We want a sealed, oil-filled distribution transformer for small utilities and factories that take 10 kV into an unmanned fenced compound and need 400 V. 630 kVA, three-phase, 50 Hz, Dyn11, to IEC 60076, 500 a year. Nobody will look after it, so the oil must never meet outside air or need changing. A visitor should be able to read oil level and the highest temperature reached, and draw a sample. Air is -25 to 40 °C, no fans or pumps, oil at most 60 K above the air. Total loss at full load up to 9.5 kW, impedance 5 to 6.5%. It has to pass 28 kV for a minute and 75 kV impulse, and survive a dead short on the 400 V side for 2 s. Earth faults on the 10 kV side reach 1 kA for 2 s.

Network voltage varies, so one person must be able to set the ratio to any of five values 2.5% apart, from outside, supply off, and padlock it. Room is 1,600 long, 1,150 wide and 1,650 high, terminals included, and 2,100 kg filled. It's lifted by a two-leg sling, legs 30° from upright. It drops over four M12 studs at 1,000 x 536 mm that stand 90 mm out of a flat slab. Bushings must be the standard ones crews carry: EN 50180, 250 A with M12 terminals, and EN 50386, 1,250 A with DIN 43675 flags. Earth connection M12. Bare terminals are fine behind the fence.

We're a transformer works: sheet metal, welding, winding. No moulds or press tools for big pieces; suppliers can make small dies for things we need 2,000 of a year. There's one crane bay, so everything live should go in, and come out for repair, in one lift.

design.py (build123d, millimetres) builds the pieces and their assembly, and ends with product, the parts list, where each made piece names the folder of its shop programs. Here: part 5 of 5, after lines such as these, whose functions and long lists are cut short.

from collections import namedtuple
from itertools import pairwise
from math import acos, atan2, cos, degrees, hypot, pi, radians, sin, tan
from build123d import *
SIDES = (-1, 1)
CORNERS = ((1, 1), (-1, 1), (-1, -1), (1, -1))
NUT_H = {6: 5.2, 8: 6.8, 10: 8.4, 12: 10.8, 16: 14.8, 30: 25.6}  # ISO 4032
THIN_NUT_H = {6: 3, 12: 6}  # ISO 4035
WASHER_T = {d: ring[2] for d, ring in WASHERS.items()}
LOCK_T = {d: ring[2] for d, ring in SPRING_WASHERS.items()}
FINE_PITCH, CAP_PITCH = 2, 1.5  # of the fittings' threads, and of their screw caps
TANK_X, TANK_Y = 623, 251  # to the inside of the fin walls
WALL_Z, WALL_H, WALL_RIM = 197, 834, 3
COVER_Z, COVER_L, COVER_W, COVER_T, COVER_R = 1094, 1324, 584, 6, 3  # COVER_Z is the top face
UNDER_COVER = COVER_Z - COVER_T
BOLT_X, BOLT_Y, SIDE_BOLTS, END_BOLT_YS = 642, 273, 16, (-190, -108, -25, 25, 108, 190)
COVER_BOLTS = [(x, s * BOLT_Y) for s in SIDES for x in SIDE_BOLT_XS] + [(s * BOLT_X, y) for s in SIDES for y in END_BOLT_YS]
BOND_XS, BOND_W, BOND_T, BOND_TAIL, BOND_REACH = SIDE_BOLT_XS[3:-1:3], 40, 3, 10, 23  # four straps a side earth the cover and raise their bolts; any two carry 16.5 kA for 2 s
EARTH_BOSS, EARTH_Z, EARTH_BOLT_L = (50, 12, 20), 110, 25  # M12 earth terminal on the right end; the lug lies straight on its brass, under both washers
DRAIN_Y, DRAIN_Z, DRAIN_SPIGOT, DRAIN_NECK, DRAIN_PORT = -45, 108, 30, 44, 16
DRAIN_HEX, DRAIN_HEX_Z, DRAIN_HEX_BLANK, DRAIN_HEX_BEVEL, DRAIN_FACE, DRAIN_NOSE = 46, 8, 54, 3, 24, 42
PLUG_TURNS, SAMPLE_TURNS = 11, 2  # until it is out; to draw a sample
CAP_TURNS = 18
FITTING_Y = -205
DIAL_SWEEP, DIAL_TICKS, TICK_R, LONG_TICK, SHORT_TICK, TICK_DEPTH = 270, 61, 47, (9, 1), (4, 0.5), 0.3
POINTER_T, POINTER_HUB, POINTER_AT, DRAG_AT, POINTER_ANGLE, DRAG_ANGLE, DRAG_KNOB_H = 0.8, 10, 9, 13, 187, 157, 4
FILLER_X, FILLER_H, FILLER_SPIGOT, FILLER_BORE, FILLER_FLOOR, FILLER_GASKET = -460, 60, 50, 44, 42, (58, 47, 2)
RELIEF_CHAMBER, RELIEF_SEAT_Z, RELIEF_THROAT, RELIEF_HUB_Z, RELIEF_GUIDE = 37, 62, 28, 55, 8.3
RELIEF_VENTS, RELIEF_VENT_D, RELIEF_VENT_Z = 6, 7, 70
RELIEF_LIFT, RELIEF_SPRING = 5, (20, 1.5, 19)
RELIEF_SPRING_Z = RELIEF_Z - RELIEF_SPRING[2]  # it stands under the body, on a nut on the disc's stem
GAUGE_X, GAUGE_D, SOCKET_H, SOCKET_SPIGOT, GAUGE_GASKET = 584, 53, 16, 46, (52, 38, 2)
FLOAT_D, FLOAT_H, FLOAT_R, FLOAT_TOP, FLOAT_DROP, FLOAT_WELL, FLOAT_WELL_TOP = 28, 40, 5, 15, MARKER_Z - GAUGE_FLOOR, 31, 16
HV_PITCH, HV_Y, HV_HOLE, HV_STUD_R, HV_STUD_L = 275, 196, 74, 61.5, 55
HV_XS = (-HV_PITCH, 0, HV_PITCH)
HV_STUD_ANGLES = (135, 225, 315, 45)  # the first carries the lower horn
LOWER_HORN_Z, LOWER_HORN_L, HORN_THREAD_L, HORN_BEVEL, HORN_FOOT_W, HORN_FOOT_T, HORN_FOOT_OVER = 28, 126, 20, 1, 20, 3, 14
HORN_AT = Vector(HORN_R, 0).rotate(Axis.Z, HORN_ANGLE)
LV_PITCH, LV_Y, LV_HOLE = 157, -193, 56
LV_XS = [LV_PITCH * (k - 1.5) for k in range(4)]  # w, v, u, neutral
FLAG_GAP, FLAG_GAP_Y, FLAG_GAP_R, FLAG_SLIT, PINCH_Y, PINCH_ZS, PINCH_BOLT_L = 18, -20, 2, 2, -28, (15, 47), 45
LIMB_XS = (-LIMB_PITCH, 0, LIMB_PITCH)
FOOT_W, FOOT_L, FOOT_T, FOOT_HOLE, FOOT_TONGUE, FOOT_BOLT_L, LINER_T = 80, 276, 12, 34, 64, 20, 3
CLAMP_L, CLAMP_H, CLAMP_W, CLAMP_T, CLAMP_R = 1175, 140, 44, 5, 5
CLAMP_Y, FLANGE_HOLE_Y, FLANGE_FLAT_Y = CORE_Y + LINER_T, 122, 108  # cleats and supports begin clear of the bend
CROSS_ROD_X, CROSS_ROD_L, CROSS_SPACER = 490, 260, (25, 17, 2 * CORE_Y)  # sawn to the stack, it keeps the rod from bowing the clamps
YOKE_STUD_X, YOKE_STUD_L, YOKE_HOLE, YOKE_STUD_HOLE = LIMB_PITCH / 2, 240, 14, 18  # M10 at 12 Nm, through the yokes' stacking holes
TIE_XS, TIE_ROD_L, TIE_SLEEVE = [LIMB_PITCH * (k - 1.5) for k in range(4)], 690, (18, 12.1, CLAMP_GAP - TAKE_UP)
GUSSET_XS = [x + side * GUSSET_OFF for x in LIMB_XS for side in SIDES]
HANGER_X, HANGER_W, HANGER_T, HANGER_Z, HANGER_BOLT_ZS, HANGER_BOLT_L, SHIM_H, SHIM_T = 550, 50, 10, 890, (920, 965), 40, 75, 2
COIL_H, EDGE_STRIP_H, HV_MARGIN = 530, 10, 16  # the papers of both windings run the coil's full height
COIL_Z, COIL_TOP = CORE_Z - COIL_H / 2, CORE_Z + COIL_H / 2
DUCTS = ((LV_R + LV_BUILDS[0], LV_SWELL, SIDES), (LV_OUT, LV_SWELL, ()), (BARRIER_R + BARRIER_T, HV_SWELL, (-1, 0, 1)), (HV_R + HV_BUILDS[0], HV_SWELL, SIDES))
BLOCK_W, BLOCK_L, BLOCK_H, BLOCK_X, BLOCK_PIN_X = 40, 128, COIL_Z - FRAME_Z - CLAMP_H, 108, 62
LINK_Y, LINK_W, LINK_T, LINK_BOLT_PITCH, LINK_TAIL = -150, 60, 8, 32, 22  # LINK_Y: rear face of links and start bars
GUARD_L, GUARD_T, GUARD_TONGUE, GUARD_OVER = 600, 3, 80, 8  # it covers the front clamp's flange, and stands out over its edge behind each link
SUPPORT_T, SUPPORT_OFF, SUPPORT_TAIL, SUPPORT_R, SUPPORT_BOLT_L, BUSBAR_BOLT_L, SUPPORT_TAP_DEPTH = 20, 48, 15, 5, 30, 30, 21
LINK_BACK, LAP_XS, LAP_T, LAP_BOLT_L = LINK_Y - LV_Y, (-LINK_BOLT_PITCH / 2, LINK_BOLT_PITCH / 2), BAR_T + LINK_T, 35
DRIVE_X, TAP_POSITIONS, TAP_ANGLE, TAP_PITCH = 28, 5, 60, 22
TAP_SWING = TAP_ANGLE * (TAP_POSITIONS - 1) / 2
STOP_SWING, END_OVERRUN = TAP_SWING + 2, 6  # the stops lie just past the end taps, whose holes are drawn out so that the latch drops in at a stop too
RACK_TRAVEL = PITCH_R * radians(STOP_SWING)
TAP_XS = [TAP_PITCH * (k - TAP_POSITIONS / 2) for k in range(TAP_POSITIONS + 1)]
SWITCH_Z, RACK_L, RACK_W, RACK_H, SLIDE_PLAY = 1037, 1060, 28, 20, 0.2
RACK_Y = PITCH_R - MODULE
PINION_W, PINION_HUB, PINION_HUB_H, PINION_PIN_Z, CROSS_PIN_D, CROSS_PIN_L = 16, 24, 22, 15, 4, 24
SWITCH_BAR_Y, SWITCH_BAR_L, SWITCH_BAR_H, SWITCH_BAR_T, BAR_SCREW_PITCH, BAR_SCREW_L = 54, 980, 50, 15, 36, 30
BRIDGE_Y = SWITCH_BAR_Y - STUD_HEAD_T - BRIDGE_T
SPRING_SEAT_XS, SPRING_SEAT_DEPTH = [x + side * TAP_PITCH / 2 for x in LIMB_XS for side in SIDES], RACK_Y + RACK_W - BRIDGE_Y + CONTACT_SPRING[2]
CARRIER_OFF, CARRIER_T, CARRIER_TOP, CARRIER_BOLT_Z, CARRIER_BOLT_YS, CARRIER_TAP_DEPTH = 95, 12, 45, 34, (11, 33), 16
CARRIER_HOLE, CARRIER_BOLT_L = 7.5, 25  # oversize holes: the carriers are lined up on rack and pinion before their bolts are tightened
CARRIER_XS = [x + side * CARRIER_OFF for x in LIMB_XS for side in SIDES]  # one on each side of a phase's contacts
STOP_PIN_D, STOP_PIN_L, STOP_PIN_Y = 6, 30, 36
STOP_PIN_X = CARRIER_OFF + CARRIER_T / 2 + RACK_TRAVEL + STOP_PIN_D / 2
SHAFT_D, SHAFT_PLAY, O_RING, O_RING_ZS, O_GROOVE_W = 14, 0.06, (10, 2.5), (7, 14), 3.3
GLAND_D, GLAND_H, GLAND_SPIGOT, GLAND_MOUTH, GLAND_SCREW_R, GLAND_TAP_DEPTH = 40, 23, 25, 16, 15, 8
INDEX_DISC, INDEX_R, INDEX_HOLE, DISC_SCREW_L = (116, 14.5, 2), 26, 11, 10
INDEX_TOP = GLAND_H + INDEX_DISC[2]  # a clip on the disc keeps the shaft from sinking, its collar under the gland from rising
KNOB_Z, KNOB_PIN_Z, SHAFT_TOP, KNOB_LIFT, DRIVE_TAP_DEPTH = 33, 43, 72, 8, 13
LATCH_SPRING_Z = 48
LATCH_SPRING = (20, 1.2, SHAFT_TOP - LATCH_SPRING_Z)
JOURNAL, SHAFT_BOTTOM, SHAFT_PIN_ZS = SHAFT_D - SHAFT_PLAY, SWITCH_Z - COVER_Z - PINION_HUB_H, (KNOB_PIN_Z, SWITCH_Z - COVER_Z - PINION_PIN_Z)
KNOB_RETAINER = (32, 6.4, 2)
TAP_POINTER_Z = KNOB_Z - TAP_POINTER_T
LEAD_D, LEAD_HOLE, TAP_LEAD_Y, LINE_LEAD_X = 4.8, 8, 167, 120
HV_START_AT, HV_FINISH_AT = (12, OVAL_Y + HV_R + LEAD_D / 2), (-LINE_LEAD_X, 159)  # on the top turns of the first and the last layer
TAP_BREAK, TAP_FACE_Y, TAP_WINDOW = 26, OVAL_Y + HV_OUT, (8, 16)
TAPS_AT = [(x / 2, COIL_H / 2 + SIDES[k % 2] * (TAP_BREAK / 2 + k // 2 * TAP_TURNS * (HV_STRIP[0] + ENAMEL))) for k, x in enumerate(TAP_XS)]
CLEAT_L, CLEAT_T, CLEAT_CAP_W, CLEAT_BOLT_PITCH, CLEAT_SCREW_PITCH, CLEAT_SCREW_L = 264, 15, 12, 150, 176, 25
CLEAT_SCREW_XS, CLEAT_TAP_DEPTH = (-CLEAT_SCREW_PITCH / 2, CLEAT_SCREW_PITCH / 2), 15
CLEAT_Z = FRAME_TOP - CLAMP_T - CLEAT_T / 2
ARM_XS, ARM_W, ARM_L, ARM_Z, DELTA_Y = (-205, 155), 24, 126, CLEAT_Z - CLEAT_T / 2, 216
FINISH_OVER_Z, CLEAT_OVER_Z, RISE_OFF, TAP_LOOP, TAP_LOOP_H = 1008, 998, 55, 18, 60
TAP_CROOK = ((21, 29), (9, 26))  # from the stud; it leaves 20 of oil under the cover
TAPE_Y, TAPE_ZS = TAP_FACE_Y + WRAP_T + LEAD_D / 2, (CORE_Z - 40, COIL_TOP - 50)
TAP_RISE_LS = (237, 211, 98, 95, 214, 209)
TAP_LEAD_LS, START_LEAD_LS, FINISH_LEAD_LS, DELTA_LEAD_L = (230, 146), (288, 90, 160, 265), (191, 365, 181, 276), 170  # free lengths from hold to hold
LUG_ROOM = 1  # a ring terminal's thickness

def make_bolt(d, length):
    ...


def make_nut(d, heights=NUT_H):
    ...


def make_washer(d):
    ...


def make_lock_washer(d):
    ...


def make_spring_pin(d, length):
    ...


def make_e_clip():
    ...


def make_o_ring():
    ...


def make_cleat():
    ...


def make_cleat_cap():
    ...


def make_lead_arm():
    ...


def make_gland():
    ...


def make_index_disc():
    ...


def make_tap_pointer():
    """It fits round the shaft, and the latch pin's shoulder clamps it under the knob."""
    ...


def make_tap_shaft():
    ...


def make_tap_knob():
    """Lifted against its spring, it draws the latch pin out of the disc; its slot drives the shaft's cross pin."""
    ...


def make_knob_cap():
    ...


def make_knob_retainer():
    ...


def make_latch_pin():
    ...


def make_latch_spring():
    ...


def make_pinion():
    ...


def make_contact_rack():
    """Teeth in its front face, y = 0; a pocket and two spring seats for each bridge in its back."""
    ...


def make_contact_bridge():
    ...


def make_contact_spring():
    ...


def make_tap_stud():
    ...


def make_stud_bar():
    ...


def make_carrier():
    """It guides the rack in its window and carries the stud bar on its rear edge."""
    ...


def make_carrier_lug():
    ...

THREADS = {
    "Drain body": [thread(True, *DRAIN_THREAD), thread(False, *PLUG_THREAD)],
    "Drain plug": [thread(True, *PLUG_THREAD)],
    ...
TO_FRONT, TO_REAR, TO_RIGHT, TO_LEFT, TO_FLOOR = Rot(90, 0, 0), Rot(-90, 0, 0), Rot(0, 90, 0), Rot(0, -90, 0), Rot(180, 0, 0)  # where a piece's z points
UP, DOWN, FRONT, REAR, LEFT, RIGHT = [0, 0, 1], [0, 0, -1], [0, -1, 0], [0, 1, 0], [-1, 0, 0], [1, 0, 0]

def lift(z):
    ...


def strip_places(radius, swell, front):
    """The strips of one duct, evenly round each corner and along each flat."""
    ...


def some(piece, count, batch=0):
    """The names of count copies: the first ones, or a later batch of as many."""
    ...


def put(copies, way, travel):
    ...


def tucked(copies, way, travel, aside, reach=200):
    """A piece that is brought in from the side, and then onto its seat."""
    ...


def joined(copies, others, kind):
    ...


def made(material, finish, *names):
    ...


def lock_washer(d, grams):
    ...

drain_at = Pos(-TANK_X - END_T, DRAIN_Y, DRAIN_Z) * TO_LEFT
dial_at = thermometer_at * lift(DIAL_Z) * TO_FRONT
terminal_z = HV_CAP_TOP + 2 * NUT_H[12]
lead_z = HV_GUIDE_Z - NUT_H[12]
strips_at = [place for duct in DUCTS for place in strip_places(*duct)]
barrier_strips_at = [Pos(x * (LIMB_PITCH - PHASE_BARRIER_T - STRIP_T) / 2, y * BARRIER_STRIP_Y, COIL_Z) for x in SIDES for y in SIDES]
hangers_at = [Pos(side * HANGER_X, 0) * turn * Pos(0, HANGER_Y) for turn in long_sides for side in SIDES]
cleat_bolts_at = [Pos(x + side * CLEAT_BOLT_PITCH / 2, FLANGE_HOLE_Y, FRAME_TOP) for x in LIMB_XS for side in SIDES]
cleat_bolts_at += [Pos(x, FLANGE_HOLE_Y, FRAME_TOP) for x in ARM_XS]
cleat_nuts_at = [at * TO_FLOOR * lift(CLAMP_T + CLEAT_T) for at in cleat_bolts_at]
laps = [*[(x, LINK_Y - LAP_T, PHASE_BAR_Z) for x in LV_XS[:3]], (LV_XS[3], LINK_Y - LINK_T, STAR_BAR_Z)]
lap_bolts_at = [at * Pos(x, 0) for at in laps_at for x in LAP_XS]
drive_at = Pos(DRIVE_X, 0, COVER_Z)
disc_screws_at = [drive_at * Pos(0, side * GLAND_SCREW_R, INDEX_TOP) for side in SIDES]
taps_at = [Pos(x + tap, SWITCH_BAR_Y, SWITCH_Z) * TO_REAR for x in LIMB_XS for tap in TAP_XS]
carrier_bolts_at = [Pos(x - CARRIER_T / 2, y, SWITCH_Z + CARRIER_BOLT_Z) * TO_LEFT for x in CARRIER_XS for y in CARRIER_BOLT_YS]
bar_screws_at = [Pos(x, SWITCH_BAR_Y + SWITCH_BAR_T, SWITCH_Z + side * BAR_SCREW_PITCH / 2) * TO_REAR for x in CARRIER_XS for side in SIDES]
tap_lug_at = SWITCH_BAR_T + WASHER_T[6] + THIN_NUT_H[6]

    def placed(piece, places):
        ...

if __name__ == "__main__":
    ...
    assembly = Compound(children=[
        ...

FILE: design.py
        *placed(make_cleat(), [Pos(x, TAP_LEAD_Y, CLEAT_Z) for x in LIMB_XS]),  # Cleat
        *placed(make_cleat_cap(), [Pos(x, TAP_LEAD_Y, CLEAT_Z) * Rot(0, 0, 180) for x in LIMB_XS]),  # Cleat cap
        *placed(make_bolt(6, CLEAT_SCREW_L), [Pos(x + screw, TAP_LEAD_Y + CLEAT_CAP_W, CLEAT_Z) * TO_REAR for x in LIMB_XS for screw in CLEAT_SCREW_XS]),  # Cleat screw
        *placed(make_lead_arm(), [Pos(x, FLANGE_FLAT_Y, ARM_Z) for x in ARM_XS]),  # Lead arm
        *placed(make_bolt(8, 35), cleat_bolts_at),  # Cleat bolt
        *placed(make_washer(8), cleat_nuts_at),  # Cleat washer
        *placed(make_lock_washer(8), [at * lift(WASHER_T[8]) for at in cleat_nuts_at]),  # Cleat lock washer
        *placed(make_nut(8), [at * lift(WASHER_T[8] + LOCK_T[8]) for at in cleat_nuts_at]),  # Cleat nut
        drive_at * make_gland(),  # Gland-1
        drive_at * lift(GLAND_H) * make_index_disc(),  # Index disc-1
        *placed(make_lock_washer(5), disc_screws_at),  # Disc washer
        *placed(make_bolt(5, DISC_SCREW_L), [at * lift(LOCK_T[5]) for at in disc_screws_at]),  # Disc screw
        drive_at * make_tap_shaft(),  # Tap shaft-1
        drive_at * lift(INDEX_TOP) * make_e_clip(),  # Shaft clip-1
        *placed(make_o_ring(), [drive_at * lift(z) for z in O_RING_ZS]),  # Shaft O ring
        drive_at * make_tap_knob(),  # Tap knob-1
        drive_at * make_knob_cap(),  # Knob cap-1
        drive_at * lift(TAP_POINTER_Z) * make_tap_pointer(),  # Tap pointer-1
        drive_at * Pos(-INDEX_R, 0) * make_latch_pin(),  # Latch pin-1
        drive_at * lift(LATCH_SPRING_Z) * make_latch_spring(),  # Latch spring-1
        drive_at * lift(SHAFT_TOP) * make_knob_retainer(),  # Knob retainer-1
        drive_at * lift(SHAFT_TOP + KNOB_RETAINER[2]) * make_bolt(6, 12),  # Retainer screw-1
        Pos(DRIVE_X, 0, SWITCH_Z) * Rot(0, 180, 0) * make_pinion(),  # Pinion-1
        *placed(make_spring_pin(CROSS_PIN_D, CROSS_PIN_L), [drive_at * Pos(0, -CROSS_PIN_L / 2, z) * TO_FRONT for z in SHAFT_PIN_ZS]),  # Cross pin
        Pos(0, RACK_Y, SWITCH_Z) * make_contact_rack(),  # Contact rack-1
        *placed(make_spring_pin(STOP_PIN_D, STOP_PIN_L), [Pos(side * STOP_PIN_X, STOP_PIN_Y, SWITCH_Z + STOP_PIN_L / 2) for side in SIDES]),  # Stop pin
        *placed(make_contact_bridge(), [Pos(x, BRIDGE_Y, SWITCH_Z) * TO_REAR for x in LIMB_XS]),  # Contact bridge
        *placed(make_contact_spring(), [Pos(x, BRIDGE_Y, SWITCH_Z) * TO_FRONT for x in SPRING_SEAT_XS]),  # Contact spring
        Pos(0, SWITCH_BAR_Y, SWITCH_Z) * make_stud_bar(),  # Stud bar-1
        *placed(make_tap_stud(), taps_at),  # Tap stud
        *placed(make_washer(6), [at * lift(SWITCH_BAR_T) for at in taps_at]),  # Stud washer
        *placed(make_nut(6, THIN_NUT_H), [at * lift(SWITCH_BAR_T + WASHER_T[6]) for at in taps_at]),  # Stud nut
        *placed(make_lock_washer(6), [at * lift(tap_lug_at + LUG_ROOM) for at in taps_at]),  # Lead washer
        *placed(make_nut(6), [at * lift(tap_lug_at + LUG_ROOM + LOCK_T[6]) for at in taps_at]),  # Lead nut
        *placed(make_carrier(), [Pos(x, 0, SWITCH_Z) for x in CARRIER_XS]),  # Carrier
        *placed(make_carrier_lug(), [Pos(x + CARRIER_T / 2, 0, UNDER_COVER) for x in CARRIER_XS]),  # Carrier lug
        *placed(make_washer(6), carrier_bolts_at),  # Carrier washer
        *placed(make_lock_washer(6), [at * lift(WASHER_T[6]) for at in carrier_bolts_at]),  # Carrier lock washer
        *placed(make_bolt(6, CARRIER_BOLT_L), [at * lift(WASHER_T[6] + LOCK_T[6]) for at in carrier_bolts_at]),  # Carrier bolt
        *placed(make_washer(5), bar_screws_at),  # Bar washer
        *placed(make_lock_washer(5), [at * lift(WASHER_T[5]) for at in bar_screws_at]),  # Bar lock washer
        *placed(make_bolt(5, BAR_SCREW_L), [at * lift(WASHER_T[5] + LOCK_T[5]) for at in bar_screws_at]),  # Bar screw
    ])

    # ---- Pieces
    PAINT = "#97a39e paint"
    BRASS = {"material": "brass", "finish": "brass"}
    THERMOMETER = "bimetal dial thermometer 0 to 120 C with maximum hand, stem 8, M27x2"
    pieces = {
        **made("steel DC01", PAINT, "End wall", "Corner strip"),
        **made("mild steel S235", PAINT, "Skid", "Saddle", "Right bracket", "Left bracket", "Trough", "Drain end", "Trough end", "End lip", "Locating pin"),
        **made("mild steel S235", PAINT, "Side wall", "Side fin rod", "End fin rod", "Side rim", "End rim", "Side stop bar", "End stop bar", "Lashing eye"),
        **made("mild steel S235", PAINT, "Plate holder", "Drain body", "Drain cap", "Cover", "Lifting lug"),
        **made("mild steel S235", PAINT, "Thermometer pocket", "Filler neck", "Gauge socket", "Hanger", "Lug rib", "Carrier lug"),
        **made("stainless steel 304", PAINT, "Cover insert", "Gland"),
        **made("mild steel S235", "#7a3428 paint", "Lower clamp", "Front clamp", "Rear clamp", "Clamp gusset", "Core foot", "Cross spacer"),
        **made("mild steel S235", "zinc steel", "Clamp ring", "Lower horn", "Horn foot", "Nut plate", "Hanger shim"),
        **made("stainless steel 304", "stainless steel", "Earth tab", "Upper horn", "Index disc", "Tap pointer", "Tap shaft", "Knob retainer", "Latch spring", "Relief spring", "Contact spring"),
        **made("aluminium 5052-H32", "#e6e0e2 paint", "Rating plate"),
        **made("aluminium 6061-T6", "aluminium", "Claw", "Float rod"),
        **made("aluminium 6061-T6", "#15172e paint", "Relief cap"),
        **made("aluminium 6061-T6", "black anodised aluminium", "Tap knob"),
        **made("aluminium 6061-T6", "#f0501e paint", "Knob cap"),
        **made("brass C360", "brass", "Drain plug", "Relief body", "Relief disc", "Spring nut", "Gauge body", "Gauge nut", "HV stem", "HV collar", "HV cap", "LV cap", "LV spacer", "LV collar", "Latch pin", "Earth boss"),
        **made("brass C360", "silver", "Tap stud"),
        **made("brass CW617N", "brass", "Flag"),
        **made("copper ETP", "copper", "LV stem"),
        **made("copper ETP", "silver", "Contact bridge"),
        **made("copper ETP", "tinned copper", "Bonding strap", "Core earth strap"),
        **made("laminated busbar copper", "tinned copper", "Phase link", "Neutral link"),
        **made("aluminium 1350", "aluminium", "Start bar", "Finish bar", "Star bar", "Phase bar U", "Phase bar V", "Phase bar W"),
        **made("aluminium winding", "aluminium", "LV winding", "HV winding"),
        **made("grain-oriented electrical steel", "dark grey steel", "Yoke", "Top yoke", "Outer limb", "Centre limb"),
        **made("porcelain", "#2b1422 glaze", "HV insulator", "LV insulator", "LV inner insulator"),
        **made("rubber NBR", "black rubber", "Cover gasket", "Drain gasket", "Filler gasket", "Gauge gasket", "Glass seal", "Relief seal", "HV gasket", "HV seal", "LV gasket", "LV seal", "Floor pad"),
        **made("insulation winding", "#c9a66b paper", "Core tube", "Barrier tube", "Outer wrap", "Inner edge strip", "Outer edge strip", "Inner HV margin", "Outer HV margin", "Tie sleeve", "Stud sleeve"),
        **made("pressboard", "#b08d57 paper", "Duct strip", "Packing slat", "Bar pad", "Phase barrier", "Link guard", "Yoke liner", "Stud collar", "Foot pad", "LV cushion", "HV guide", "HV pad", "LV pad"),
        **made("aramid paper", "#3a3a34 paper", "HV cap pad", "LV cap pad", "Glass pad"),
        **made("laminated pressboard", "#b08d57 paper", "Lead arm"),
        **made("beech", "beech", "End block", "Packing rod"),
        **made("phenolic laminate", "#6b3d22 plastic", "Contact rack", "Stud bar", "Carrier", "Pinion", "Cleat", "Cleat cap", "Bar support"),
        **made("PA6", "#d2233c plastic", "Level marker"),
        **made("borosilicate glass 3.3", "clear", "Sight glass"),
        "Thermometer": {"bought": THERMOMETER, "material": "stainless steel", "finish": "chrome", "grams": 420},
        "Thermometer dial": {"bought": THERMOMETER, "material": "aluminium", "finish": "white paint", "grams": 24},
        "Thermometer glass": {"bought": THERMOMETER, "material": "glass", "finish": "clear", "grams": 44},
        "Thermometer hand": {"bought": THERMOMETER, "material": "aluminium", "finish": "#1c2444 paint", "grams": 1},
        "Maximum hand": {"bought": THERMOMETER, "material": "aluminium", "finish": "#b42846 paint", "grams": 2},
        "Float": {"bought": "level gauge float 28 x 40, hard closed-cell nitrile", "material": "plastic", "finish": "black plastic", "grams": 5.4},
        "Weld stud": {"bought": "drawn-arc weld stud M10 x 55, ISO 13918", "material": "mild steel S235", "finish": "zinc steel", "grams": 30},
        **{name: lock_washer(5, 0.4) for name in ("Disc washer", "Bar lock washer")},
        **{name: lock_washer(6, 0.8) for name in ("Lead washer", "Carrier lock washer")},
        **{name: lock_washer(8, 1.6) for name in ("Strap washer", "Support lock washer", "Cleat lock washer")},
        **{name: lock_washer(10, 2.5) for name in ("Pinch washer", "Foot lock washer", "Yoke lock washer")},
        **{name: lock_washer(12, 4) for name in ("HV lock washer", "Hanger lock washer", "Earth lock washer")},
        "Cross lock washer": lock_washer(16, 9),
        "Link washer": {**lock_washer(30, 50), "material": "phosphor bronze", "finish": "bronze"},
        "Conical washer": {"bought": "conical washer M10, DIN 6796", "material": "spring steel", "finish": "blackened steel", "grams": 6},
        "Cross pin": {"bought": "slotted spring pin ISO 8752 4 x 24, heavy duty, 11.24 kN", "material": "spring steel", "finish": "zinc steel", "grams": 1.4},
        "Stop pin": {"bought": "slotted spring pin ISO 8752 6 x 30, heavy duty, 26.04 kN", "material": "spring steel", "finish": "oiled spring steel", "grams": 3.9},
        "Dowel pin": {"bought": "slotted spring pin ISO 8752 6 x 20, heavy duty, 26.04 kN", "material": "spring steel", "finish": "oiled spring steel", "grams": 2.6},
        **{name: {"bought": "large plain washer M10, ISO 7093, 10.5 x 30 x 2.5", "material": "steel", "finish": "zinc steel", "grams": 12} for name in ("Lap washer", "Yoke washer")},
        "Shaft O ring": {"bought": "ORING 10x2.5", "material": "rubber HNBR"},
        "Shaft clip": {"bought": "DIN6799 10", "material": "stainless spring steel 301", "finish": "stainless steel"},
        "Plate screw": {"bought": "ISO7045 M3x4"},
        "Disc screw": {"bought": f"ISO4017 M5x{DISC_SCREW_L}"},
        "Retainer screw": {"bought": "ISO4017 M6x12"},
        "Bar screw": {"bought": f"ISO4017 M5x{BAR_SCREW_L}"},
        "Carrier bolt": {"bought": f"ISO4017 M6x{CARRIER_BOLT_L}"},
        "Cleat screw": {"bought": f"ISO4017 M6x{CLEAT_SCREW_L}", "material": "PA6", "finish": "white plastic"},
        "Strap bolt": {"bought": "ISO4017 M8x20"},
        "Support bolt": {"bought": f"ISO4017 M8x{SUPPORT_BOLT_L}"},
        "Busbar bolt": {"bought": f"ISO4017 M8x{BUSBAR_BOLT_L}"},
        "Lap bolt": {"bought": f"ISO4017 M10x{LAP_BOLT_L}"},
        "Pinch bolt": {"bought": f"ISO4017 M10x{PINCH_BOLT_L}"},

        "Foot bolt": {"bought": f"ISO4017 M10x{FOOT_BOLT_L}"},
        "Earth bolt": {"bought": f"ISO4017 M12x{EARTH_BOLT_L}"},
        "Hanger bolt": {"bought": f"ISO4017 M12x{HANGER_BOLT_L}"},
        "Tie rod": {"bought": f"ROD M12x{TIE_ROD_L}"},
        "Cross rod": {"bought": f"ROD M16x{CROSS_ROD_L}"},
        "Yoke stud": {"bought": f"ROD M10x{YOKE_STUD_L}"},
        **{name: {"bought": "ISO4017 M8x35"} for name in ("Cover bolt", "Cleat bolt")},
        **{name: {"bought": "ISO4032 M8"} for name in ("Cover nut", "Cleat nut", "Strap nut")},
        **{name: {"bought": "ISO4032 M12"} for name in ("Tie nut", "Hanger nut")},
        **{name: {"bought": "ISO7089 M8"} for name in ("Cover washer", "Cleat washer", "Support washer", "Strap plain washer")},
        "Foot washer": {"bought": "ISO7089 M10"},
        **{name: {"bought": "ISO7089 M12"} for name in ("Earth washer", "Tie washer", "Hanger washer")},
        "Horn nut": {"bought": "ISO4032 M6"},
        **{name: {"bought": "ISO4032 M10"} for name in ("Ring nut", "Yoke nut")},
        "Cross nut": {"bought": "ISO4032 M16"},
        "Tie lock nut": {"bought": "ISO4035 M12"},
        "Bar washer": {"bought": "ISO7089 M5"},
        "Carrier washer": {"bought": "ISO7089 M6"},
        "Cross washer": {"bought": "ISO7089 M16"},
        "Lead nut": {"bought": "ISO4032 M6", **BRASS},
        "Stud nut": {"bought": "ISO4035 M6", **BRASS},
        "Stud washer": {"bought": "ISO7089 M6", **BRASS},
        "HV nut": {"bought": "ISO4032 M12", **BRASS},
        "HV lock nut": {"bought": "ISO4035 M12", **BRASS},
        "HV washer": {"bought": "ISO7089 M12", **BRASS},
        **{name: {"bought": "ISO4032 M30x2", **BRASS} for name in ("LV nut", "Link nut")},
    }
    for name, planned in THREADS.items():
        pieces[name]["threads"] = planned

    # ---- Joins: MAG welds on steel (309L wire at stainless pieces), drawn arc on the studs, TIG on aluminium; solder is silver braze.
    # Glue is varnish in the coils, thread locker in knob and relief valve, and epoxy elsewhere.
    # The walls' laps on rim and lips flex with each load cycle, and are fillet welded both outside and inside.
    # The LV bars' laps are welded on the active part, with chill clamps on the bars and glass cloth over the insulation.
    PHASES = range(3)
    strips = iter(some("Duct strip", 3 * len(strips_at) + len(barrier_strips_at)))
    duct_strips = [[[next(strips) for _ in strip_places(*duct)] for duct in DUCTS] for _ in PHASES]
    barrier_strips = [[next(strips) for _ in SIDES] for _ in SIDES]
    clamps = [*some("Lower clamp", 2), "Front clamp-1", "Rear clamp-1"]
    trough_ends, walls, rims = ["Drain end-1", "Trough end-1"], some("Side wall", 2) + some("End wall", 2), some("Side rim", 2) + some("End rim", 2)
    on_cover = ["Cover insert-1", "Earth tab-1", "Thermometer pocket-1", "Filler neck-1", "Gauge socket-1", "Gland-1", *some("Lifting lug", 2), *some("Weld stud", 12)]
    under_cover = some("Hanger", 4) + some("Carrier lug", 6)
    limbs, phase_bars = ["Outer limb-1", "Centre limb-1", "Outer limb-2"], ["Phase bar W-1", "Phase bar V-1", "Phase bar U-1"]
    joins = [
        *joined([*some("Saddle", 2), "Right bracket-1", "Left bracket-2"], ["Skid-1"], "weld"),
        *joined([*some("Saddle", 2, 1), "Right bracket-2", "Left bracket-1"], ["Skid-2"], "weld"),
        *joined(some("Saddle", 4) + trough_ends + some("End lip", 2) + some("Locating pin", 2) + walls[:2], ["Trough-1"], "weld"),
        *[[wall, end, "weld"] for wall, end in zip(walls[2:], trough_ends)],
        *[[lip, other, "weld"] for lip, *others in zip(some("End lip", 2), trough_ends, walls[2:]) for other in others],
        *[[wall, rim, "weld"] for wall, rim in zip(walls, rims)],
        *[[bar, rim, "weld"] for bar, rim in zip(some("Side stop bar", 2) + some("End stop bar", 2), rims)],
        *[[tie, walls[k // 2], "weld"] for k, tie in enumerate(some("Side fin rod", 4) + some("End fin rod", 4))],
        *joined(rims[:2], rims[2:], "weld"),
        *[[f"{piece}-{k + 1}", frame[side], "weld"] for piece, frame in (("Corner strip", walls), ("Lashing eye", rims)) for k, (x, y) in enumerate(CORNERS) for side in (int(y > 0), 2 + (x > 0))],
        ["Plate holder-1", "Side fin rod-2", "weld"],
        ["Drain body-1", "Drain end-1", "weld"],
        ["Earth boss-1", "Trough end-1", "solder"],
        *joined(on_cover + under_cover + some("Lug rib", 2), ["Cover-1"], "weld"),
        *[[hanger, f"Lug rib-{k % 2 + 1}", "weld"] for k, hanger in enumerate(some("Hanger", 4))],
        *joined(["Relief seal-1", "Spring nut-1"], ["Relief disc-1"], "glue"),
        *joined(["Float-1", "Level marker-1"], ["Float rod-1"], "glue"),
        *[[f"{a}-{k + 1}", f"{b}-{k + 1}", "solder"] for k in PHASES for a, b in (("HV collar", "HV stem"), ("Upper horn", "HV cap"))],
        *[[shoulder, stem, "solder"] for shoulder, stem in zip(some("LV collar", 4), some("LV stem", 4))],
        *[[cushion, insulator, "glue"] for cushion, insulator in zip(some("LV cushion", 4), some("LV inner insulator", 4))],
        *[[pad, insulator, "glue"] for pad, insulator in zip(some("LV cap pad", 4), some("LV insulator", 4))],
        *[[sleeve, tie, "glue"] for sleeve, tie in zip(some("Tie sleeve", 8) + some("Stud sleeve", 4), some("Tie rod", 8) + some("Yoke stud", 4))],
        *[[gusset, clamp, "weld"] for k, clamp in enumerate(clamps) for gusset in some("Clamp gusset", len(GUSSET_XS), k)],
        *[[pad, clamps[k // 2], "glue"] for k, pad in enumerate(some("Floor pad", 4))],
        *[[pin, block, "press"] for pin, block in zip(some("Dowel pin", 27), some("End block", 24) + some("Bar support", 3))],
        *joined(some("Start bar", 3), ["Star bar-1"], "weld"),
        *[[riser, bar, "weld"] for riser, bar in zip(some("Finish bar", 3), phase_bars)],
        *[[edge, f"LV winding-{k + 1}", "glue"] for k in PHASES for edge in some("Inner edge strip", 2, k) + some("Outer edge strip", 2, k)],
        *[[f"{bar}-{k + 1}", f"LV winding-{k + 1}", "weld"] for k in PHASES for bar in ("Start bar", "Finish bar")],
        *[[f"{a}-{k + 1}", f"{b}-{k + 1}", "glue"] for k in PHASES for a, b in (("Core tube", "LV winding"), ("Bar pad", "Finish bar"), ("Barrier tube", "Bar pad"), ("Outer wrap", "HV winding"))],
        *[[end, f"HV winding-{k + 1}", "glue"] for k in PHASES for end in some("Inner HV margin", 2, k) + some("Outer HV margin", 2, k)],
        *[[strip, f"{under}-{k + 1}", "glue"] for k in PHASES for n, under in enumerate(("LV winding", "LV winding", "Barrier tube", "HV winding")) for strip in duct_strips[k][n]],
        *[[strip, other, "glue"] for k in range(2) for strip in barrier_strips[k] for other in (f"Phase barrier-{k + 1}", "Outer wrap-2")],
        *[[block, f"Outer HV margin-{2 * k + level + 1}", "glue"] for level in range(2) for side in range(2) for k in PHASES for block in some("End block", 2, 6 * level + 3 * side + k)],
        *[[wedge, f"Core tube-{k + 1}", "glue"] for k in PHASES for wedge in some("Packing rod", 4, k) + some("Packing slat", 4, k)],
        ["Link guard-1", "Front clamp-1", "glue"],
        *[[pad, foot, "glue"] for pad, foot in zip(some("Foot pad", 2), some("Core foot", 2))],
        ["Latch pin-1", "Tap knob-1", "glue"],
        ["Retainer screw-1", "Tap shaft-1", "glue"],
        *joined(some("Cross pin", 2), ["Tap shaft-1"], "press"),
        *joined(some("Stop pin", 2), ["Contact rack-1"], "press"),
    ]

    # ---- Order of assembly
    def wound(*copies):
        return {"put": list(copies), "in_place": "wound"}

    def wound_coil(k):
        """The bars are welded to the foil's bare ends; then each layer is wound tight over the last, and the coil is cured as one."""
        n, strips = k + 1, [put(duct, DOWN, COIL_H + 10) for duct in duct_strips[k]]
        return {"group": f"coil {n}", "steps": [
            {"put": [f"Core tube-{n}"]},
            put(f"Start bar-{n}", FRONT, 100),
            wound(f"LV winding-{n}"), wound(*some("Inner edge strip", 2, k)), strips[0], wound(*some("Outer edge strip", 2, k)),
            put(f"Finish bar-{n}", FRONT, 100), put(f"Bar pad-{n}", FRONT, 100), strips[1],
            wound(f"Barrier tube-{n}"), strips[2],
            wound(f"HV winding-{n}"), wound(*some("Inner HV margin", 2, k)), strips[3], wound(*some("Outer HV margin", 2, k)),
            wound(f"Outer wrap-{n}"),
        ]}

    def ribbed_clamp(k, *steps):
        return {"group": f"clamp {k + 1}", "steps": [{"put": [clamps[k]]}, put(some("Clamp gusset", len(GUSSET_XS), k), (FRONT, REAR)[k % 2], 60), *steps]}

    def yoke_studs(level):
        fittings = [put(some(piece, 2, 2 * side + level), way, 60) for piece in ("Stud collar", "Yoke washer", "Yoke lock washer", "Yoke nut") for side, way in enumerate((FRONT, REAR))]
        return [put(some("Stud sleeve", 2, level), REAR, 300), put(some("Yoke stud", 2, level), REAR, 300), *fittings]

    def cross_rods(level):
        fittings = [put(some(piece, 2, 2 * side + level), way, 60) for piece in ("Cross washer", "Cross lock washer", "Cross nut") for side, way in enumerate((FRONT, REAR))]
        return [put(some("Cross spacer", 2, level), UP, 800), put(some("Cross rod", 2, level), REAR, 300), *fittings]

    def tie_nuts(level, way):
        travels = (("Tie washer", 28), ("Tie nut", 25.5), ("Tie lock nut", 15))
        return [tucked(some(piece, 4, 2 * level + side), way, travel, aside) for piece, travel in travels for side, aside in enumerate((FRONT, REAR))]

    def support_bolts(batch, way):
        screws = some("Busbar bolt", 3, batch - 1) if batch else some("Support bolt", 3)
        return [put(copies, way, 100) for copies in (some("Support washer", 3, batch), some("Support lock washer", 3, batch), screws)]

    def bolted_hanger(k):
        """Shim and bolts come in from the frame's end, the nuts from the channel's open side."""
        end, (inner, outer) = (LEFT, RIGHT)[k % 2], ((REAR, FRONT), (FRONT, REAR))[k // 2]
        heads = [tucked(some(piece, 2, k), inner, 45, end) for piece in ("Hanger washer", "Hanger bolt")]
        nuts = [put(copies, outer, 100) for copies in (some("Hanger washer", 2, 4 + k), some("Hanger lock washer", 2, k), some("Hanger nut", 2, k))]
        return [put(f"Hanger shim-{k + 1}", end, 100), *heads, *nuts]

    def bolted_laps():
        """A phase's nut plate goes in over the bars, down beside its link, and along behind it."""
        paths = [*[[[side * (GUARD_TONGUE + LINK_W) / 2, 0, 0], [0, 0, 45], [0, -200, 0]] for side in (1, 1, -1)], [[0, 0, 45], [CLAMP_L, 0, 0]]]
        plates = [{"put": [plate], "path": path} for plate, path in zip(some("Nut plate", len(laps)), paths)]
        return [*plates, *[put(some(piece, len(lap_bolts_at)), FRONT, 150) for piece in ("Lap washer", "Conical washer", "Lap bolt")]]

    def hv_bushing(k):
        n = k + 1
        claws = [put(claw, [cos(radians(angle)), sin(radians(angle)), 0], 60) for claw, angle in zip(some("Claw", 4, k), HV_STUD_ANGLES)]
        return {"group": f"HV bushing {n}", "steps": [
            {"put": [f"HV stem-{n}"]},
            put(f"HV collar-{n}", UP, 140),
            put(f"HV pad-{n}", UP, 140),
            put(f"HV insulator-{n}", UP, 470),
            {"group": f"horned cap {n}", "steps": [{"put": [f"HV cap-{n}"]}, put(f"Upper horn-{n}", list(HORN_AT.normalized()), 30)]},
            *[put(piece, UP, 100) for piece in (f"HV seal-{n}", f"HV cap pad-{n}", f"@horned cap {n}", f"HV nut-{n}")],
            put(f"HV guide-{n}", DOWN, 70),
            put(f"HV nut-{9 + n}", DOWN, 70),
            put(f"Clamp ring-{n}", DOWN, 150),
            *claws,
        ]}

    outward = (FRONT, REAR, LEFT, RIGHT)
    tank_steps = [
        {"put": some("Skid", 2)},
        put(some("Saddle", 4) + some("Right bracket", 2) + some("Left bracket", 2), UP, 50),
        put("Trough-1", UP, 120),
        put("Drain end-1", LEFT, 30),
        put("Trough end-1", RIGHT, 30),
        put(some("End lip", 2) + some("Locating pin", 2), UP, 200),
        put("Drain body-1", LEFT, 30),
        put("Earth boss-1", RIGHT, 30),
        *[put(wall, way, 300) for wall, way in zip(walls, outward)],
        *[put(some(piece, 2, k % 2), way, 50) for k, (piece, way) in enumerate(zip(["Side fin rod"] * 2 + ["End fin rod"] * 2, outward))],
        put(some("Corner strip", 4), UP, WALL_H + 20),
        put(rims[:2], UP, 50),
        put(rims[2:], UP, 100),
        put(some("Side stop bar", 2), UP, 20),
        put(some("End stop bar", 2), UP, 20),
        *[put(f"Lashing eye-{k + 1}", [x, y, 0], 150) for k, (x, y) in enumerate(CORNERS)],
        put("Plate holder-1", FRONT, 20),
        *[put(piece, LEFT, 100) for piece in ("Drain plug-1", "Drain gasket-1", "Drain cap-1")],
        *[put(piece, RIGHT, 100) for piece in (*some("Earth washer", 2), "Earth lock washer-1", "Earth bolt-1")],
        put("Cover gasket-1", UP, 20),
    ]
    switch_steps = [  # built and tried on the bench, with the bridges' pockets upward
        {"put": ["Contact rack-1"]},
        put(some("Carrier", 3), LEFT, RACK_L / 2),
        put(some("Carrier", 3, 1), RIGHT, RACK_L / 2),
        put(some("Stop pin", 2), DOWN, 40),
        put(some("Contact spring", 6), REAR, 30),
        put(some("Contact bridge", 3), REAR, 30),
        {"group": "stud bar", "steps": [{"put": ["Stud bar-1"]}, put(some("Tap stud", 18), FRONT, 40), put(some("Stud washer", 18), REAR, 30), put(some("Stud nut", 18), REAR, 30)]},
        put("@stud bar", REAR, 60),
        *[put(some(piece, 12), REAR, 60) for piece in ("Bar washer", "Bar lock washer", "Bar screw")],
    ]
    cover_steps = [
        {"put": ["Cover-1"]},
        put(on_cover, UP, 120),
        put(some("Lug rib", 2), DOWN, 80),
        put(under_cover, DOWN, 80),
        {"group": "tap shaft", "steps": [{"put": ["Tap shaft-1"]}, put("Shaft O ring-1", UP, 60), put("Shaft O ring-2", UP, 60)]},
        put("@tap shaft", DOWN, 160),
        put("Index disc-1", UP, 120),
        put("Shaft clip-1", LEFT, 40),
        *[put(some(piece, 2), UP, 120) for piece in ("Disc washer", "Disc screw")],
        put("Cross pin-1", FRONT, 60),
        {"group": "knob", "steps": [{"put": ["Tap knob-1"]}, put("Tap pointer-1", DOWN, 30), put("Latch pin-1", DOWN, 30)]},
        *[put(piece, UP, 120) for piece in ("@knob", "Latch spring-1", "Knob retainer-1", "Retainer screw-1", "Knob cap-1")],
        {"group": "tap switch", "steps": switch_steps},
        put("@tap switch", DOWN, 120),
        *[tucked(some(piece, 12), LEFT, 30, FRONT) for piece in ("Carrier washer", "Carrier lock washer", "Carrier bolt")],
        put("Pinion-1", DOWN, 100),
        tucked(["Cross pin-2"], FRONT, 50, DOWN),
        put(some("HV gasket", 3) + some("LV gasket", 4), UP, 120),
        *[hv_bushing(k) for k in PHASES],
        *[put(f"@HV bushing {k + 1}", UP, 200) for k in PHASES],
        *[put(copies, UP, 80) for copies in (some("HV nut", 3, 1), some("HV washer", 3), some("HV washer", 3, 1), some("HV lock washer", 3), some("HV nut", 3, 2))],
        *[tucked(some("Ring nut", 12)[k::4], UP, 22, REAR if angle < 180 else FRONT, 100) for k, angle in enumerate(HV_STUD_ANGLES) if k],
        put(some("LV insulator", 4), UP, 100),
        put(some("LV cushion", 4), DOWN, 100),
        put(some("LV inner insulator", 4), DOWN, 100),
        *[{"group": f"LV conductor {n}", "steps": [{"put": [f"LV stem-{n}"]}, put(f"LV collar-{n}", DOWN, 60), put(f"LV pad-{n}", UP, 290)]} for n in range(1, 5)],
        *[put(f"@LV conductor {n}", DOWN, 350) for n in range(1, 5)],
        *[put(some(piece, 4), UP, 200) for piece in ("LV seal", "LV cap pad", "LV cap", "LV spacer", "LV nut", "Flag")],
        *[tucked(some(piece, 8), RIGHT, 50, FRONT) for piece in ("Pinch washer", "Pinch bolt")],
        put([*some("Phase link", 3), "Neutral link-1"], DOWN, 60),
        *[put(some(piece, 4), DOWN, 200) for piece in ("Link washer", "Link nut")],
    ]
    active_steps = [
        {"put": some("Core foot", 2)},
        put(some("Foot pad", 2), UP, 20),
        put("Yoke-1", UP, 20),
        put(limbs, UP, 200),  # their sheets are laid in turn with the yoke's, on the stacking table
        *map(ribbed_clamp, range(2)),
        *[put(f"{piece}{side + 1}", way, 100) for piece in ("Yoke liner-", "@clamp ") for side, way in enumerate((FRONT, REAR))],
        *yoke_studs(0),
        *cross_rods(0),
        *[tucked(some(piece, 2, side), UP, 25, aside) for piece in ("Foot washer", "Foot lock washer", "Foot bolt") for side, aside in enumerate((FRONT, REAR))],
        put(some("Dowel pin", 12), UP, 800),
        put(some("End block", 12), UP, 800),
        *[wound_coil(k) for k in PHASES],
        *[put(f"@coil {k + 1}", UP, 750) for k in PHASES],
        put(some("Packing rod", 12) + some("Packing slat", 12) + some("Phase barrier", 2), UP, 750),
        put(barrier_strips[0] + barrier_strips[1], UP, 750),
        {"put": ["Top yoke-1"], "in_place": "laced"},
        put(some("End block", 6, 2), FRONT, 150),
        put(some("End block", 6, 3), REAR, 150),
        put(some("Dowel pin", 12, 1), UP, 200),
        put(some("Tie rod", 8), UP, 850),
        *tie_nuts(0, DOWN),
        put(some("Tie sleeve", 8), UP, 800),
        put(some("Yoke liner", 2, 1), UP, 200),
        ribbed_clamp(
            3,
            put(some("Cleat", 3) + some("Lead arm", 2), REAR, 60),
            put(some("Cleat bolt", 8), UP, 50),
            *[tucked(some(piece, 8), DOWN, 20, REAR) for piece in ("Cleat washer", "Cleat lock washer", "Cleat nut")],
        ),
        put("@clamp 4", UP, 200),
        ribbed_clamp(2, put(some("Bar support", 3), FRONT, 60), put(some("Dowel pin", 3, 8), DOWN, 30), put("Link guard-1", UP, 30), *support_bolts(0, UP)),
        put("@clamp 3", UP, 200),
        put("Core earth strap-1", UP, 150),
        *[put(piece, UP, 30) for piece in ("Strap plain washer-1", "Strap bolt-1")],
        *[tucked([piece], DOWN, 20, REAR) for piece in ("Strap washer-1", "Strap nut-1")],
        *tie_nuts(1, UP),
        *yoke_studs(1),
        *cross_rods(1),
        put("Star bar-1", LEFT, CLAMP_L),
        *support_bolts(1, FRONT),
        put(phase_bars, UP, 100),
        *support_bolts(2, FRONT),
        {"group": "cover", "steps": cover_steps},
        put("@cover", UP, 100),
        *[fitting for k in range(len(hangers_at)) for fitting in bolted_hanger(k)],
        *bolted_laps(),
        put(some("Cleat cap", 3), REAR, 150),
        put(some("Cleat screw", 6), REAR, 150),
        *[{"put": some(piece, 9, k), "path": [[0, 15, 0], [4 * side, 0, -34], [0, 300, 0]]} for piece in ("Lead washer", "Lead nut") for k, side in enumerate(SIDES)],
        *[tucked(copies, DOWN, travel, REAR) for copies, travel in ((some("HV nut", 3, 4), 45), (some("HV nut", 3, 5), 33), (some("HV lock nut", 3), 22))],
        put(some("Floor pad", 4), DOWN, 30),  # once it is dried, and hangs from the crane
    ]
    bolts = len(COVER_BOLTS)
    bolt_rows = (slice(SIDE_BOLTS), slice(SIDE_BOLTS, 2 * SIDE_BOLTS), slice(2 * SIDE_BOLTS, -len(END_BOLT_YS)), slice(-len(END_BOLT_YS), None))
    closing_steps = [
        *[put(some("Bonding strap", len(BOND_XS), k), way, 50) for k, way in enumerate((FRONT, REAR))],
        *[tucked(some("Cover bolt", bolts)[row], UP, 40, way) for row, way in zip(bolt_rows, outward)],
        *[tucked(some(piece, bolts)[row], DOWN, travel, way) for piece, travel in (("Cover washer", 18.5), ("Cover nut", 17)) for row, way in zip(bolt_rows, outward)],
        tucked(some("Horn foot", 3), UP, 22, REAR),
        tucked(some("Ring nut", 12)[::4], UP, 22, REAR),
        tucked(some("Lower horn", 3), UP, 20, REAR),
        tucked(some("Horn nut", 3), UP, LOWER_HORN_L, REAR),
        tucked(some("Horn nut", 3, 1), DOWN, 12, REAR),
        {"group": "level gauge", "steps": [
            {"put": ["Gauge body-1"]}, put("Float rod-1", UP, 100), put("Level marker-1", UP, 30), put("Float-1", DOWN, 40),
            *[put(piece, UP, 80) for piece in ("Glass seal-1", "Sight glass-1", "Glass pad-1", "Gauge nut-1")],
        ]},
        {"group": "faced disc", "steps": [{"put": ["Relief disc-1"]}, put("Relief seal-1", DOWN, 30)]},
        {"group": "relief valve", "steps": [{"put": ["Relief body-1"]}, put("@faced disc", UP, 80), put("Relief spring-1", DOWN, 40), put("Spring nut-1", DOWN, 20)]},
        put(["Gauge gasket-1", "Filler gasket-1"], UP, 30),
        put("@level gauge", UP, 100),
        put("@relief valve", UP, 50),
        put("Relief cap-1", UP, 30),
        put(["Thermometer-1", "Thermometer dial-1", "Thermometer glass-1", "Thermometer hand-1", "Maximum hand-1"], UP, 120),
        put("Rating plate-1", FRONT, 20),
        put(some("Plate screw", 4), FRONT, 20),
    ]

    # ---- Wiring. The 10 kV supply, 36.4 A, enters the HV stems. Each stem takes the start of its own winding and the finish
    # of the next (delta, 21 A a lead). Six taps a winding go to the switch, where a bridge joins two neighbours.
    winding_top, under_clamp = COIL_TOP - HV_MARGIN, COIL_TOP + 18

    def lead(name, phase, start, out, terminal, via, holds):
        return {
            "name": name,
            "after": "@cover",
            "ends": {"coil": {"on": f"HV winding-{phase + 1}", "by": "weld", "at": start, "out": out, "after": f"@coil {phase + 1}"}, "stud": terminal},
            "holds": holds,
            "runs": [{"via": ["coil", *via, "stud"], "dressed": True}],
            "wires": [[name.replace(" ", "_"), "coil.1", "stud.1", "6 mm2 brown", 21]],
        }

    def cleated(phase, groove):
        return {"cleat": {"by": f"Cleat-{phase + 1}", "at": [LIMB_XS[phase] + groove, TAP_LEAD_Y, CLEAT_Z], "along": UP}}

    def taped(phase, x, z):
        return {"by": "tape", "on": f"Outer wrap-{phase + 1}", "at": [x, TAPE_Y, z], "along": UP}

    def tap_lead(phase, tap):
        """Out of its window, up the back of the coil, through the cleat, and forward over the clamp."""
        x, y, coil_x, coil_z = LIMB_XS[phase] + TAP_XS[tap], SWITCH_BAR_Y + tap_lug_at, LIMB_XS[phase] + TAPS_AT[tap][0], COIL_Z + TAPS_AT[tap][1]
        terminal = {"on": f"Tap stud-{len(TAP_XS) * phase + tap + 1}", "by": "ring M6", "at": [x, y, SWITCH_Z], "out": UP, "row": REAR}
        tapes = {f"tape{k + 1}": taped(phase, coil_x, z) for k, z in enumerate(TAPE_ZS) if z > coil_z + TAP_LOOP_H}
        loop = [[coil_x, TAP_FACE_Y + TAP_LOOP, coil_z], [coil_x, TAPE_Y, coil_z + TAP_LOOP_H]]
        onward = {"tape1": [TAPE_ZS[1] - TAPE_ZS[0]], "tape2": [TAP_LEAD_LS[0], [coil_x, TAPE_Y, under_clamp]]}
        over = [(TAP_LEAD_Y, CLEAT_OVER_Z), (CLAMP_Y + CLAMP_W, SWITCH_Z), *[(y + back, SWITCH_Z + up) for back, up in TAP_CROOK]]
        via = [TAP_RISE_LS[tap], *loop, *[item for tape in tapes for item in (tape, *onward[tape])], "cleat", TAP_LEAD_LS[1], *[[x, *at] for at in over]]
        return lead(f"Tap {'WVU'[phase]}{tap + 1}", phase, [coil_x, TAP_FACE_Y, coil_z], REAR, terminal, via, {**tapes, **cleated(phase, TAP_XS[tap])})

    def stem_terminal(phase, level, out):
        z = COVER_Z + lead_z - level * (LUG_ROOM + NUT_H[12])
        return {"on": f"HV stem-{phase + 1}", "by": "ring M12", "at": [HV_XS[phase], HV_Y, z], "out": out, "row": DOWN}

    def start_lead(phase):
        """It passes right of its own taps, and comes to the stem from that side."""
        x, y, groove = LIMB_XS[phase] + HV_START_AT[0], HV_START_AT[1], LIMB_XS[phase] + LINE_LEAD_X
        terminal = stem_terminal(phase, 1, RIGHT)
        top, rise = terminal["at"][2] - LEAD_D / 2, max(groove, HV_XS[phase] + RISE_OFF)
        via = [START_LEAD_LS[0], [x, y, under_clamp], [groove, TAP_LEAD_Y, under_clamp], "cleat", START_LEAD_LS[phase + 1], [groove, TAP_LEAD_Y, CLEAT_OVER_Z], [rise, HV_Y, top]]
        return lead(f"Start {'WVU'[phase]}", phase, [x, y, winding_top], UP, terminal, via, cleated(phase, LINE_LEAD_X))

    def finish_lead(phase):
        x, y, to = LIMB_XS[phase] - LINE_LEAD_X, HV_FINISH_AT[1], (phase - 1) % 3
        terminal = stem_terminal(to, 0, RIGHT if phase else LEFT)
        top = terminal["at"][2] - LEAD_D / 2
        holds, via = cleated(phase, -LINE_LEAD_X), [FINISH_LEAD_LS[0], [x, y, under_clamp], [x, TAP_LEAD_Y, COIL_TOP + BLOCK_H], "cleat", FINISH_LEAD_LS[phase + 1], [x, TAP_LEAD_Y, FINISH_OVER_Z]]
        if phase:
            via += [[x - RISE_OFF, TAP_LEAD_Y, FINISH_OVER_Z], [HV_XS[to] + RISE_OFF, HV_Y, top]]
        else:  # this one closes the delta, behind all the others
            z, rise = ARM_Z - LEAD_D / 2, HV_XS[to] - RISE_OFF
            holds |= {f"tie{k + 1}": {"tie": f"Lead arm-{k + 1}", "at": [at, DELTA_Y, z], "along": RIGHT} for k, at in enumerate(ARM_XS)}
            via += [[x, DELTA_Y, FINISH_OVER_Z], [LIMB_XS[0], DELTA_Y, z], "tie1", ARM_XS[1] - ARM_XS[0], "tie2", DELTA_LEAD_L, [rise, DELTA_Y, z], [rise, DELTA_Y, top]]
        return lead(f"Finish {'WVU'[phase]}", phase, [x, y, winding_top], UP, terminal, via, holds)

    harnesses = [*[tap_lead(k, tap) for k in PHASES for tap in range(len(TAP_XS))], *map(start_lead, PHASES), *map(finish_lead, PHASES)]

    dial_axis = list(-Plane(dial_at).z_dir)  # clockwise is warmer
    scale_start = 90 + DIAL_SWEEP / 2
    sling = radians(30)  # from the upright
    product = {
        "name": "Sealed oil-filled distribution transformer 630 kVA",
        "yearly": 500,
        "pieces": pieces,
        "bodies": {
            "tank": ["Trough-1"],
            "tap shaft": ["Tap shaft-1", "Shaft clip-1", "Knob retainer-1", "Retainer screw-1", "Pinion-1", "Latch spring-1", *some("Cross pin", 2), *some("Shaft O ring", 2)],
            "knob": ["Tap knob-1", "Knob cap-1", "Tap pointer-1", "Latch pin-1"],
            "rack": ["Contact rack-1", *some("Contact bridge", 3), *some("Contact spring", 6), *some("Stop pin", 2)],
            "relief disc": ["Relief disc-1", "Relief seal-1", "Spring nut-1"],
            "float": ["Float-1", "Float rod-1", "Level marker-1"],
            "thermometer hand": ["Thermometer hand-1"],
            "maximum hand": ["Maximum hand-1"],
            "drain cap": ["Drain cap-1"],
            "drain plug": ["Drain plug-1"],
        },
        "joins": joins,
        "joints": [
            {"name": "tap", "type": "hinge", "on": "tank", "moves": "tap shaft", "at": [DRIVE_X, 0, COVER_Z], "axis": UP, "range": [-STOP_SWING, STOP_SWING], "after": {"latch": KNOB_LIFT}, "holds_by": ["Latch pin-1", "Index disc-1"]},
            {"name": "latch", "type": "slide", "on": "tap shaft", "moves": "knob", "at": [DRIVE_X, 0, COVER_Z + KNOB_PIN_Z], "axis": UP, "range": [0, KNOB_LIFT]},
            {"name": "contacts", "type": "slide", "on": "tank", "moves": "rack", "at": [0, RACK_Y + RACK_W / 2, SWITCH_Z], "axis": LEFT, "range": [-RACK_TRAVEL, RACK_TRAVEL]},
            {"name": "relief", "type": "slide", "on": "tank", "moves": "relief disc", "at": [FILLER_X, FITTING_Y, COVER_Z + RELIEF_HUB_Z], "axis": UP, "range": [0, RELIEF_LIFT], "holds_by": "load"},
            {"name": "oil level", "type": "slide", "on": "tank", "moves": "float", "at": [GAUGE_X, FITTING_Y, COVER_Z + SOCKET_H], "axis": UP, "range": [-FLOAT_DROP, 0], "holds_by": "load"},
            {"name": "temperature", "type": "hinge", "on": "tank", "moves": "thermometer hand", "at": list(dial_at.position), "axis": dial_axis, "range": [POINTER_ANGLE - scale_start, POINTER_ANGLE - scale_start + DIAL_SWEEP], "holds_by": "load"},
            {"name": "maximum", "type": "hinge", "on": "tank", "moves": "maximum hand", "at": list(dial_at.position), "axis": dial_axis, "holds_by": ["Maximum hand-1", "Thermometer glass-1"]},
            {"name": "uncap", "type": "screw", "on": "tank", "moves": "drain cap", "at": list(drain_at.position), "axis": LEFT, "pitch": FINE_PITCH, "range": [0, 360 * CAP_TURNS], "comes_out": True},
            {"name": "drain", "type": "screw", "on": "tank", "moves": "drain plug", "at": list(drain_at.position), "axis": LEFT, "pitch": FINE_PITCH, "range": [0, 360 * PLUG_TURNS], "comes_out": True, "after": {"uncap": 360 * CAP_TURNS}},
        ],
        "stops": [
            {"joint": "contacts", "at": RACK_TRAVEL, "between": ["Stop pin-2", "Carrier-4"]},
            {"joint": "contacts", "at": -RACK_TRAVEL, "between": ["Stop pin-1", "Carrier-3"]},
            {"joint": "latch", "at": 0, "between": ["Tap knob-1", "Cross pin-1"]},
            {"joint": "latch", "at": KNOB_LIFT, "between": ["Tap knob-1", "Knob retainer-1"]},
            {"joint": "relief", "at": 0, "between": ["Relief seal-1", "Relief body-1"]},
            {"joint": "relief", "at": RELIEF_LIFT, "between": ["Relief disc-1", "Relief cap-1"]},
            {"joint": "oil level", "at": 0, "between": ["Level marker-1", "Sight glass-1"]},
            {"joint": "oil level", "at": -FLOAT_DROP, "between": ["Level marker-1", "Gauge body-1"]},
        ],
        "couples": [{"follows": "contacts", "drive": "tap", "ratio": RACK_TRAVEL / STOP_SWING, "between": ["Contact rack-1", "Pinion-1"]}],
        "springs": [
            {"copy": "Latch spring-1", "from": ["knob", [DRIVE_X, 0, COVER_Z + LATCH_SPRING_Z]], "to": ["tap shaft", [DRIVE_X, 0, COVER_Z + LATCH_SPRING_Z + LATCH_SPRING[2]]]},
            {"copy": "Relief spring-1", "from": ["relief disc", [FILLER_X, FITTING_Y, COVER_Z + RELIEF_SPRING_Z]], "to": ["tank", [FILLER_X, FITTING_Y, COVER_Z + RELIEF_SPRING_Z + RELIEF_SPRING[2]]]},
        ],
        "harnesses": harnesses,
        "fills": [{"in": "Trough-1", "of": "mineral oil", "litres": 427}],
        # Tank and cover are painted once welded, the active part is dried before it goes in, and the oil is filled under vacuum before the relief valve.
        # The tank is shut with its oil at 35 C, and 6 litres are then drawn off at the drain, so that the fins start flat and flex both ways
        "order": [*tank_steps, {"group": "active part", "steps": active_steps}, put("@active part", UP, 1100), *closing_steps],
        "show": [
            {"move": {"latch": KNOB_LIFT}, "seconds": 0.4},
            {"move": {"tap": TAP_SWING}, "seconds": 1},
            {"move": {"tap": -TAP_SWING}, "seconds": 1.6},
            {"move": {"tap": -TAP_ANGLE}, "seconds": 0.6},
            {"move": {"latch": 0}, "seconds": 0.3},
            {"move": {"temperature": POINTER_ANGLE - DRAG_ANGLE}, "seconds": 0.4},
            {"move": {"temperature": POINTER_ANGLE - DRAG_ANGLE + 120, "maximum": 120}, "seconds": 1},
            {"move": {"relief": RELIEF_LIFT}, "seconds": 0.3},
            {"move": {"relief": 0, "temperature": 0, "oil level": -FLOAT_DROP}, "seconds": 1},
        ],
        "spec": {
            "size": [1430, 1006, 1492], "grams": 1775000,
            "volts": 10000, "amps": 36.4, "hz": 50, "ka": 16.5, "bil_kv": 75, "watts_lost": 8480, "cooling": "ONAN", "ip": "IP00",
            "mates": [
                ["Cover-1", "tank hole 24/250", [0, HV_Y, COVER_Z], UP],
                ["HV insulator-2", "bushing 24/250", [0, HV_Y, COVER_Z], DOWN],
                ["Cover insert-1", "tank hole 1/1250", [LV_XS[0], LV_Y, COVER_Z], UP],
                ["LV insulator-1", "bushing 1/1250", [LV_XS[0], LV_Y, COVER_Z], DOWN],
                ["HV washer-2", "stud M12", [0, HV_Y, COVER_Z + terminal_z + WASHER_T[12]], UP],
                ["Flag-1", "flag DIN 43675"],
                ["Earth boss-1", "M12"],
            ],
            "work": [{"drive": "tap", "by": "hand", "out": "contacts", "travel": 2 * RACK_TRAVEL, "newtons": 65}],
            "loads": [{"in": "Trough-1", "bar": 0.3}, *[{"on": lug, "newtons": 10500, "way": [-side * sin(sling), 0, cos(sling)]} for side, lug in zip(SIDES, some("Lifting lug", 2))]],
            "flows": [
                {"of": "oil", "bar": 0.4, "in": [-TANK_X - 2, DRAIN_Y, DRAIN_Z], "out": list((drain_at * lift(DRAIN_NOSE)).position), "open": {"uncap": 360 * CAP_TURNS, "drain": 360 * SAMPLE_TURNS}, "shut": {"drain": 0}, "bore": 3},
                {"of": "oil", "bar": 0.3, "in": [FILLER_X, FITTING_Y, COVER_Z], "out": [FILLER_X, FITTING_Y - FILLER_SPIGOT / 2, COVER_Z + RELIEF_VENT_Z], "open": {"relief": RELIEF_LIFT}, "shut": {"relief": 0}},
            ],
            "swap": {"pull": UP, "grip": "Lifting lug-1", "release": "cover bolts", "live": False, "tools": True},
        },
    }
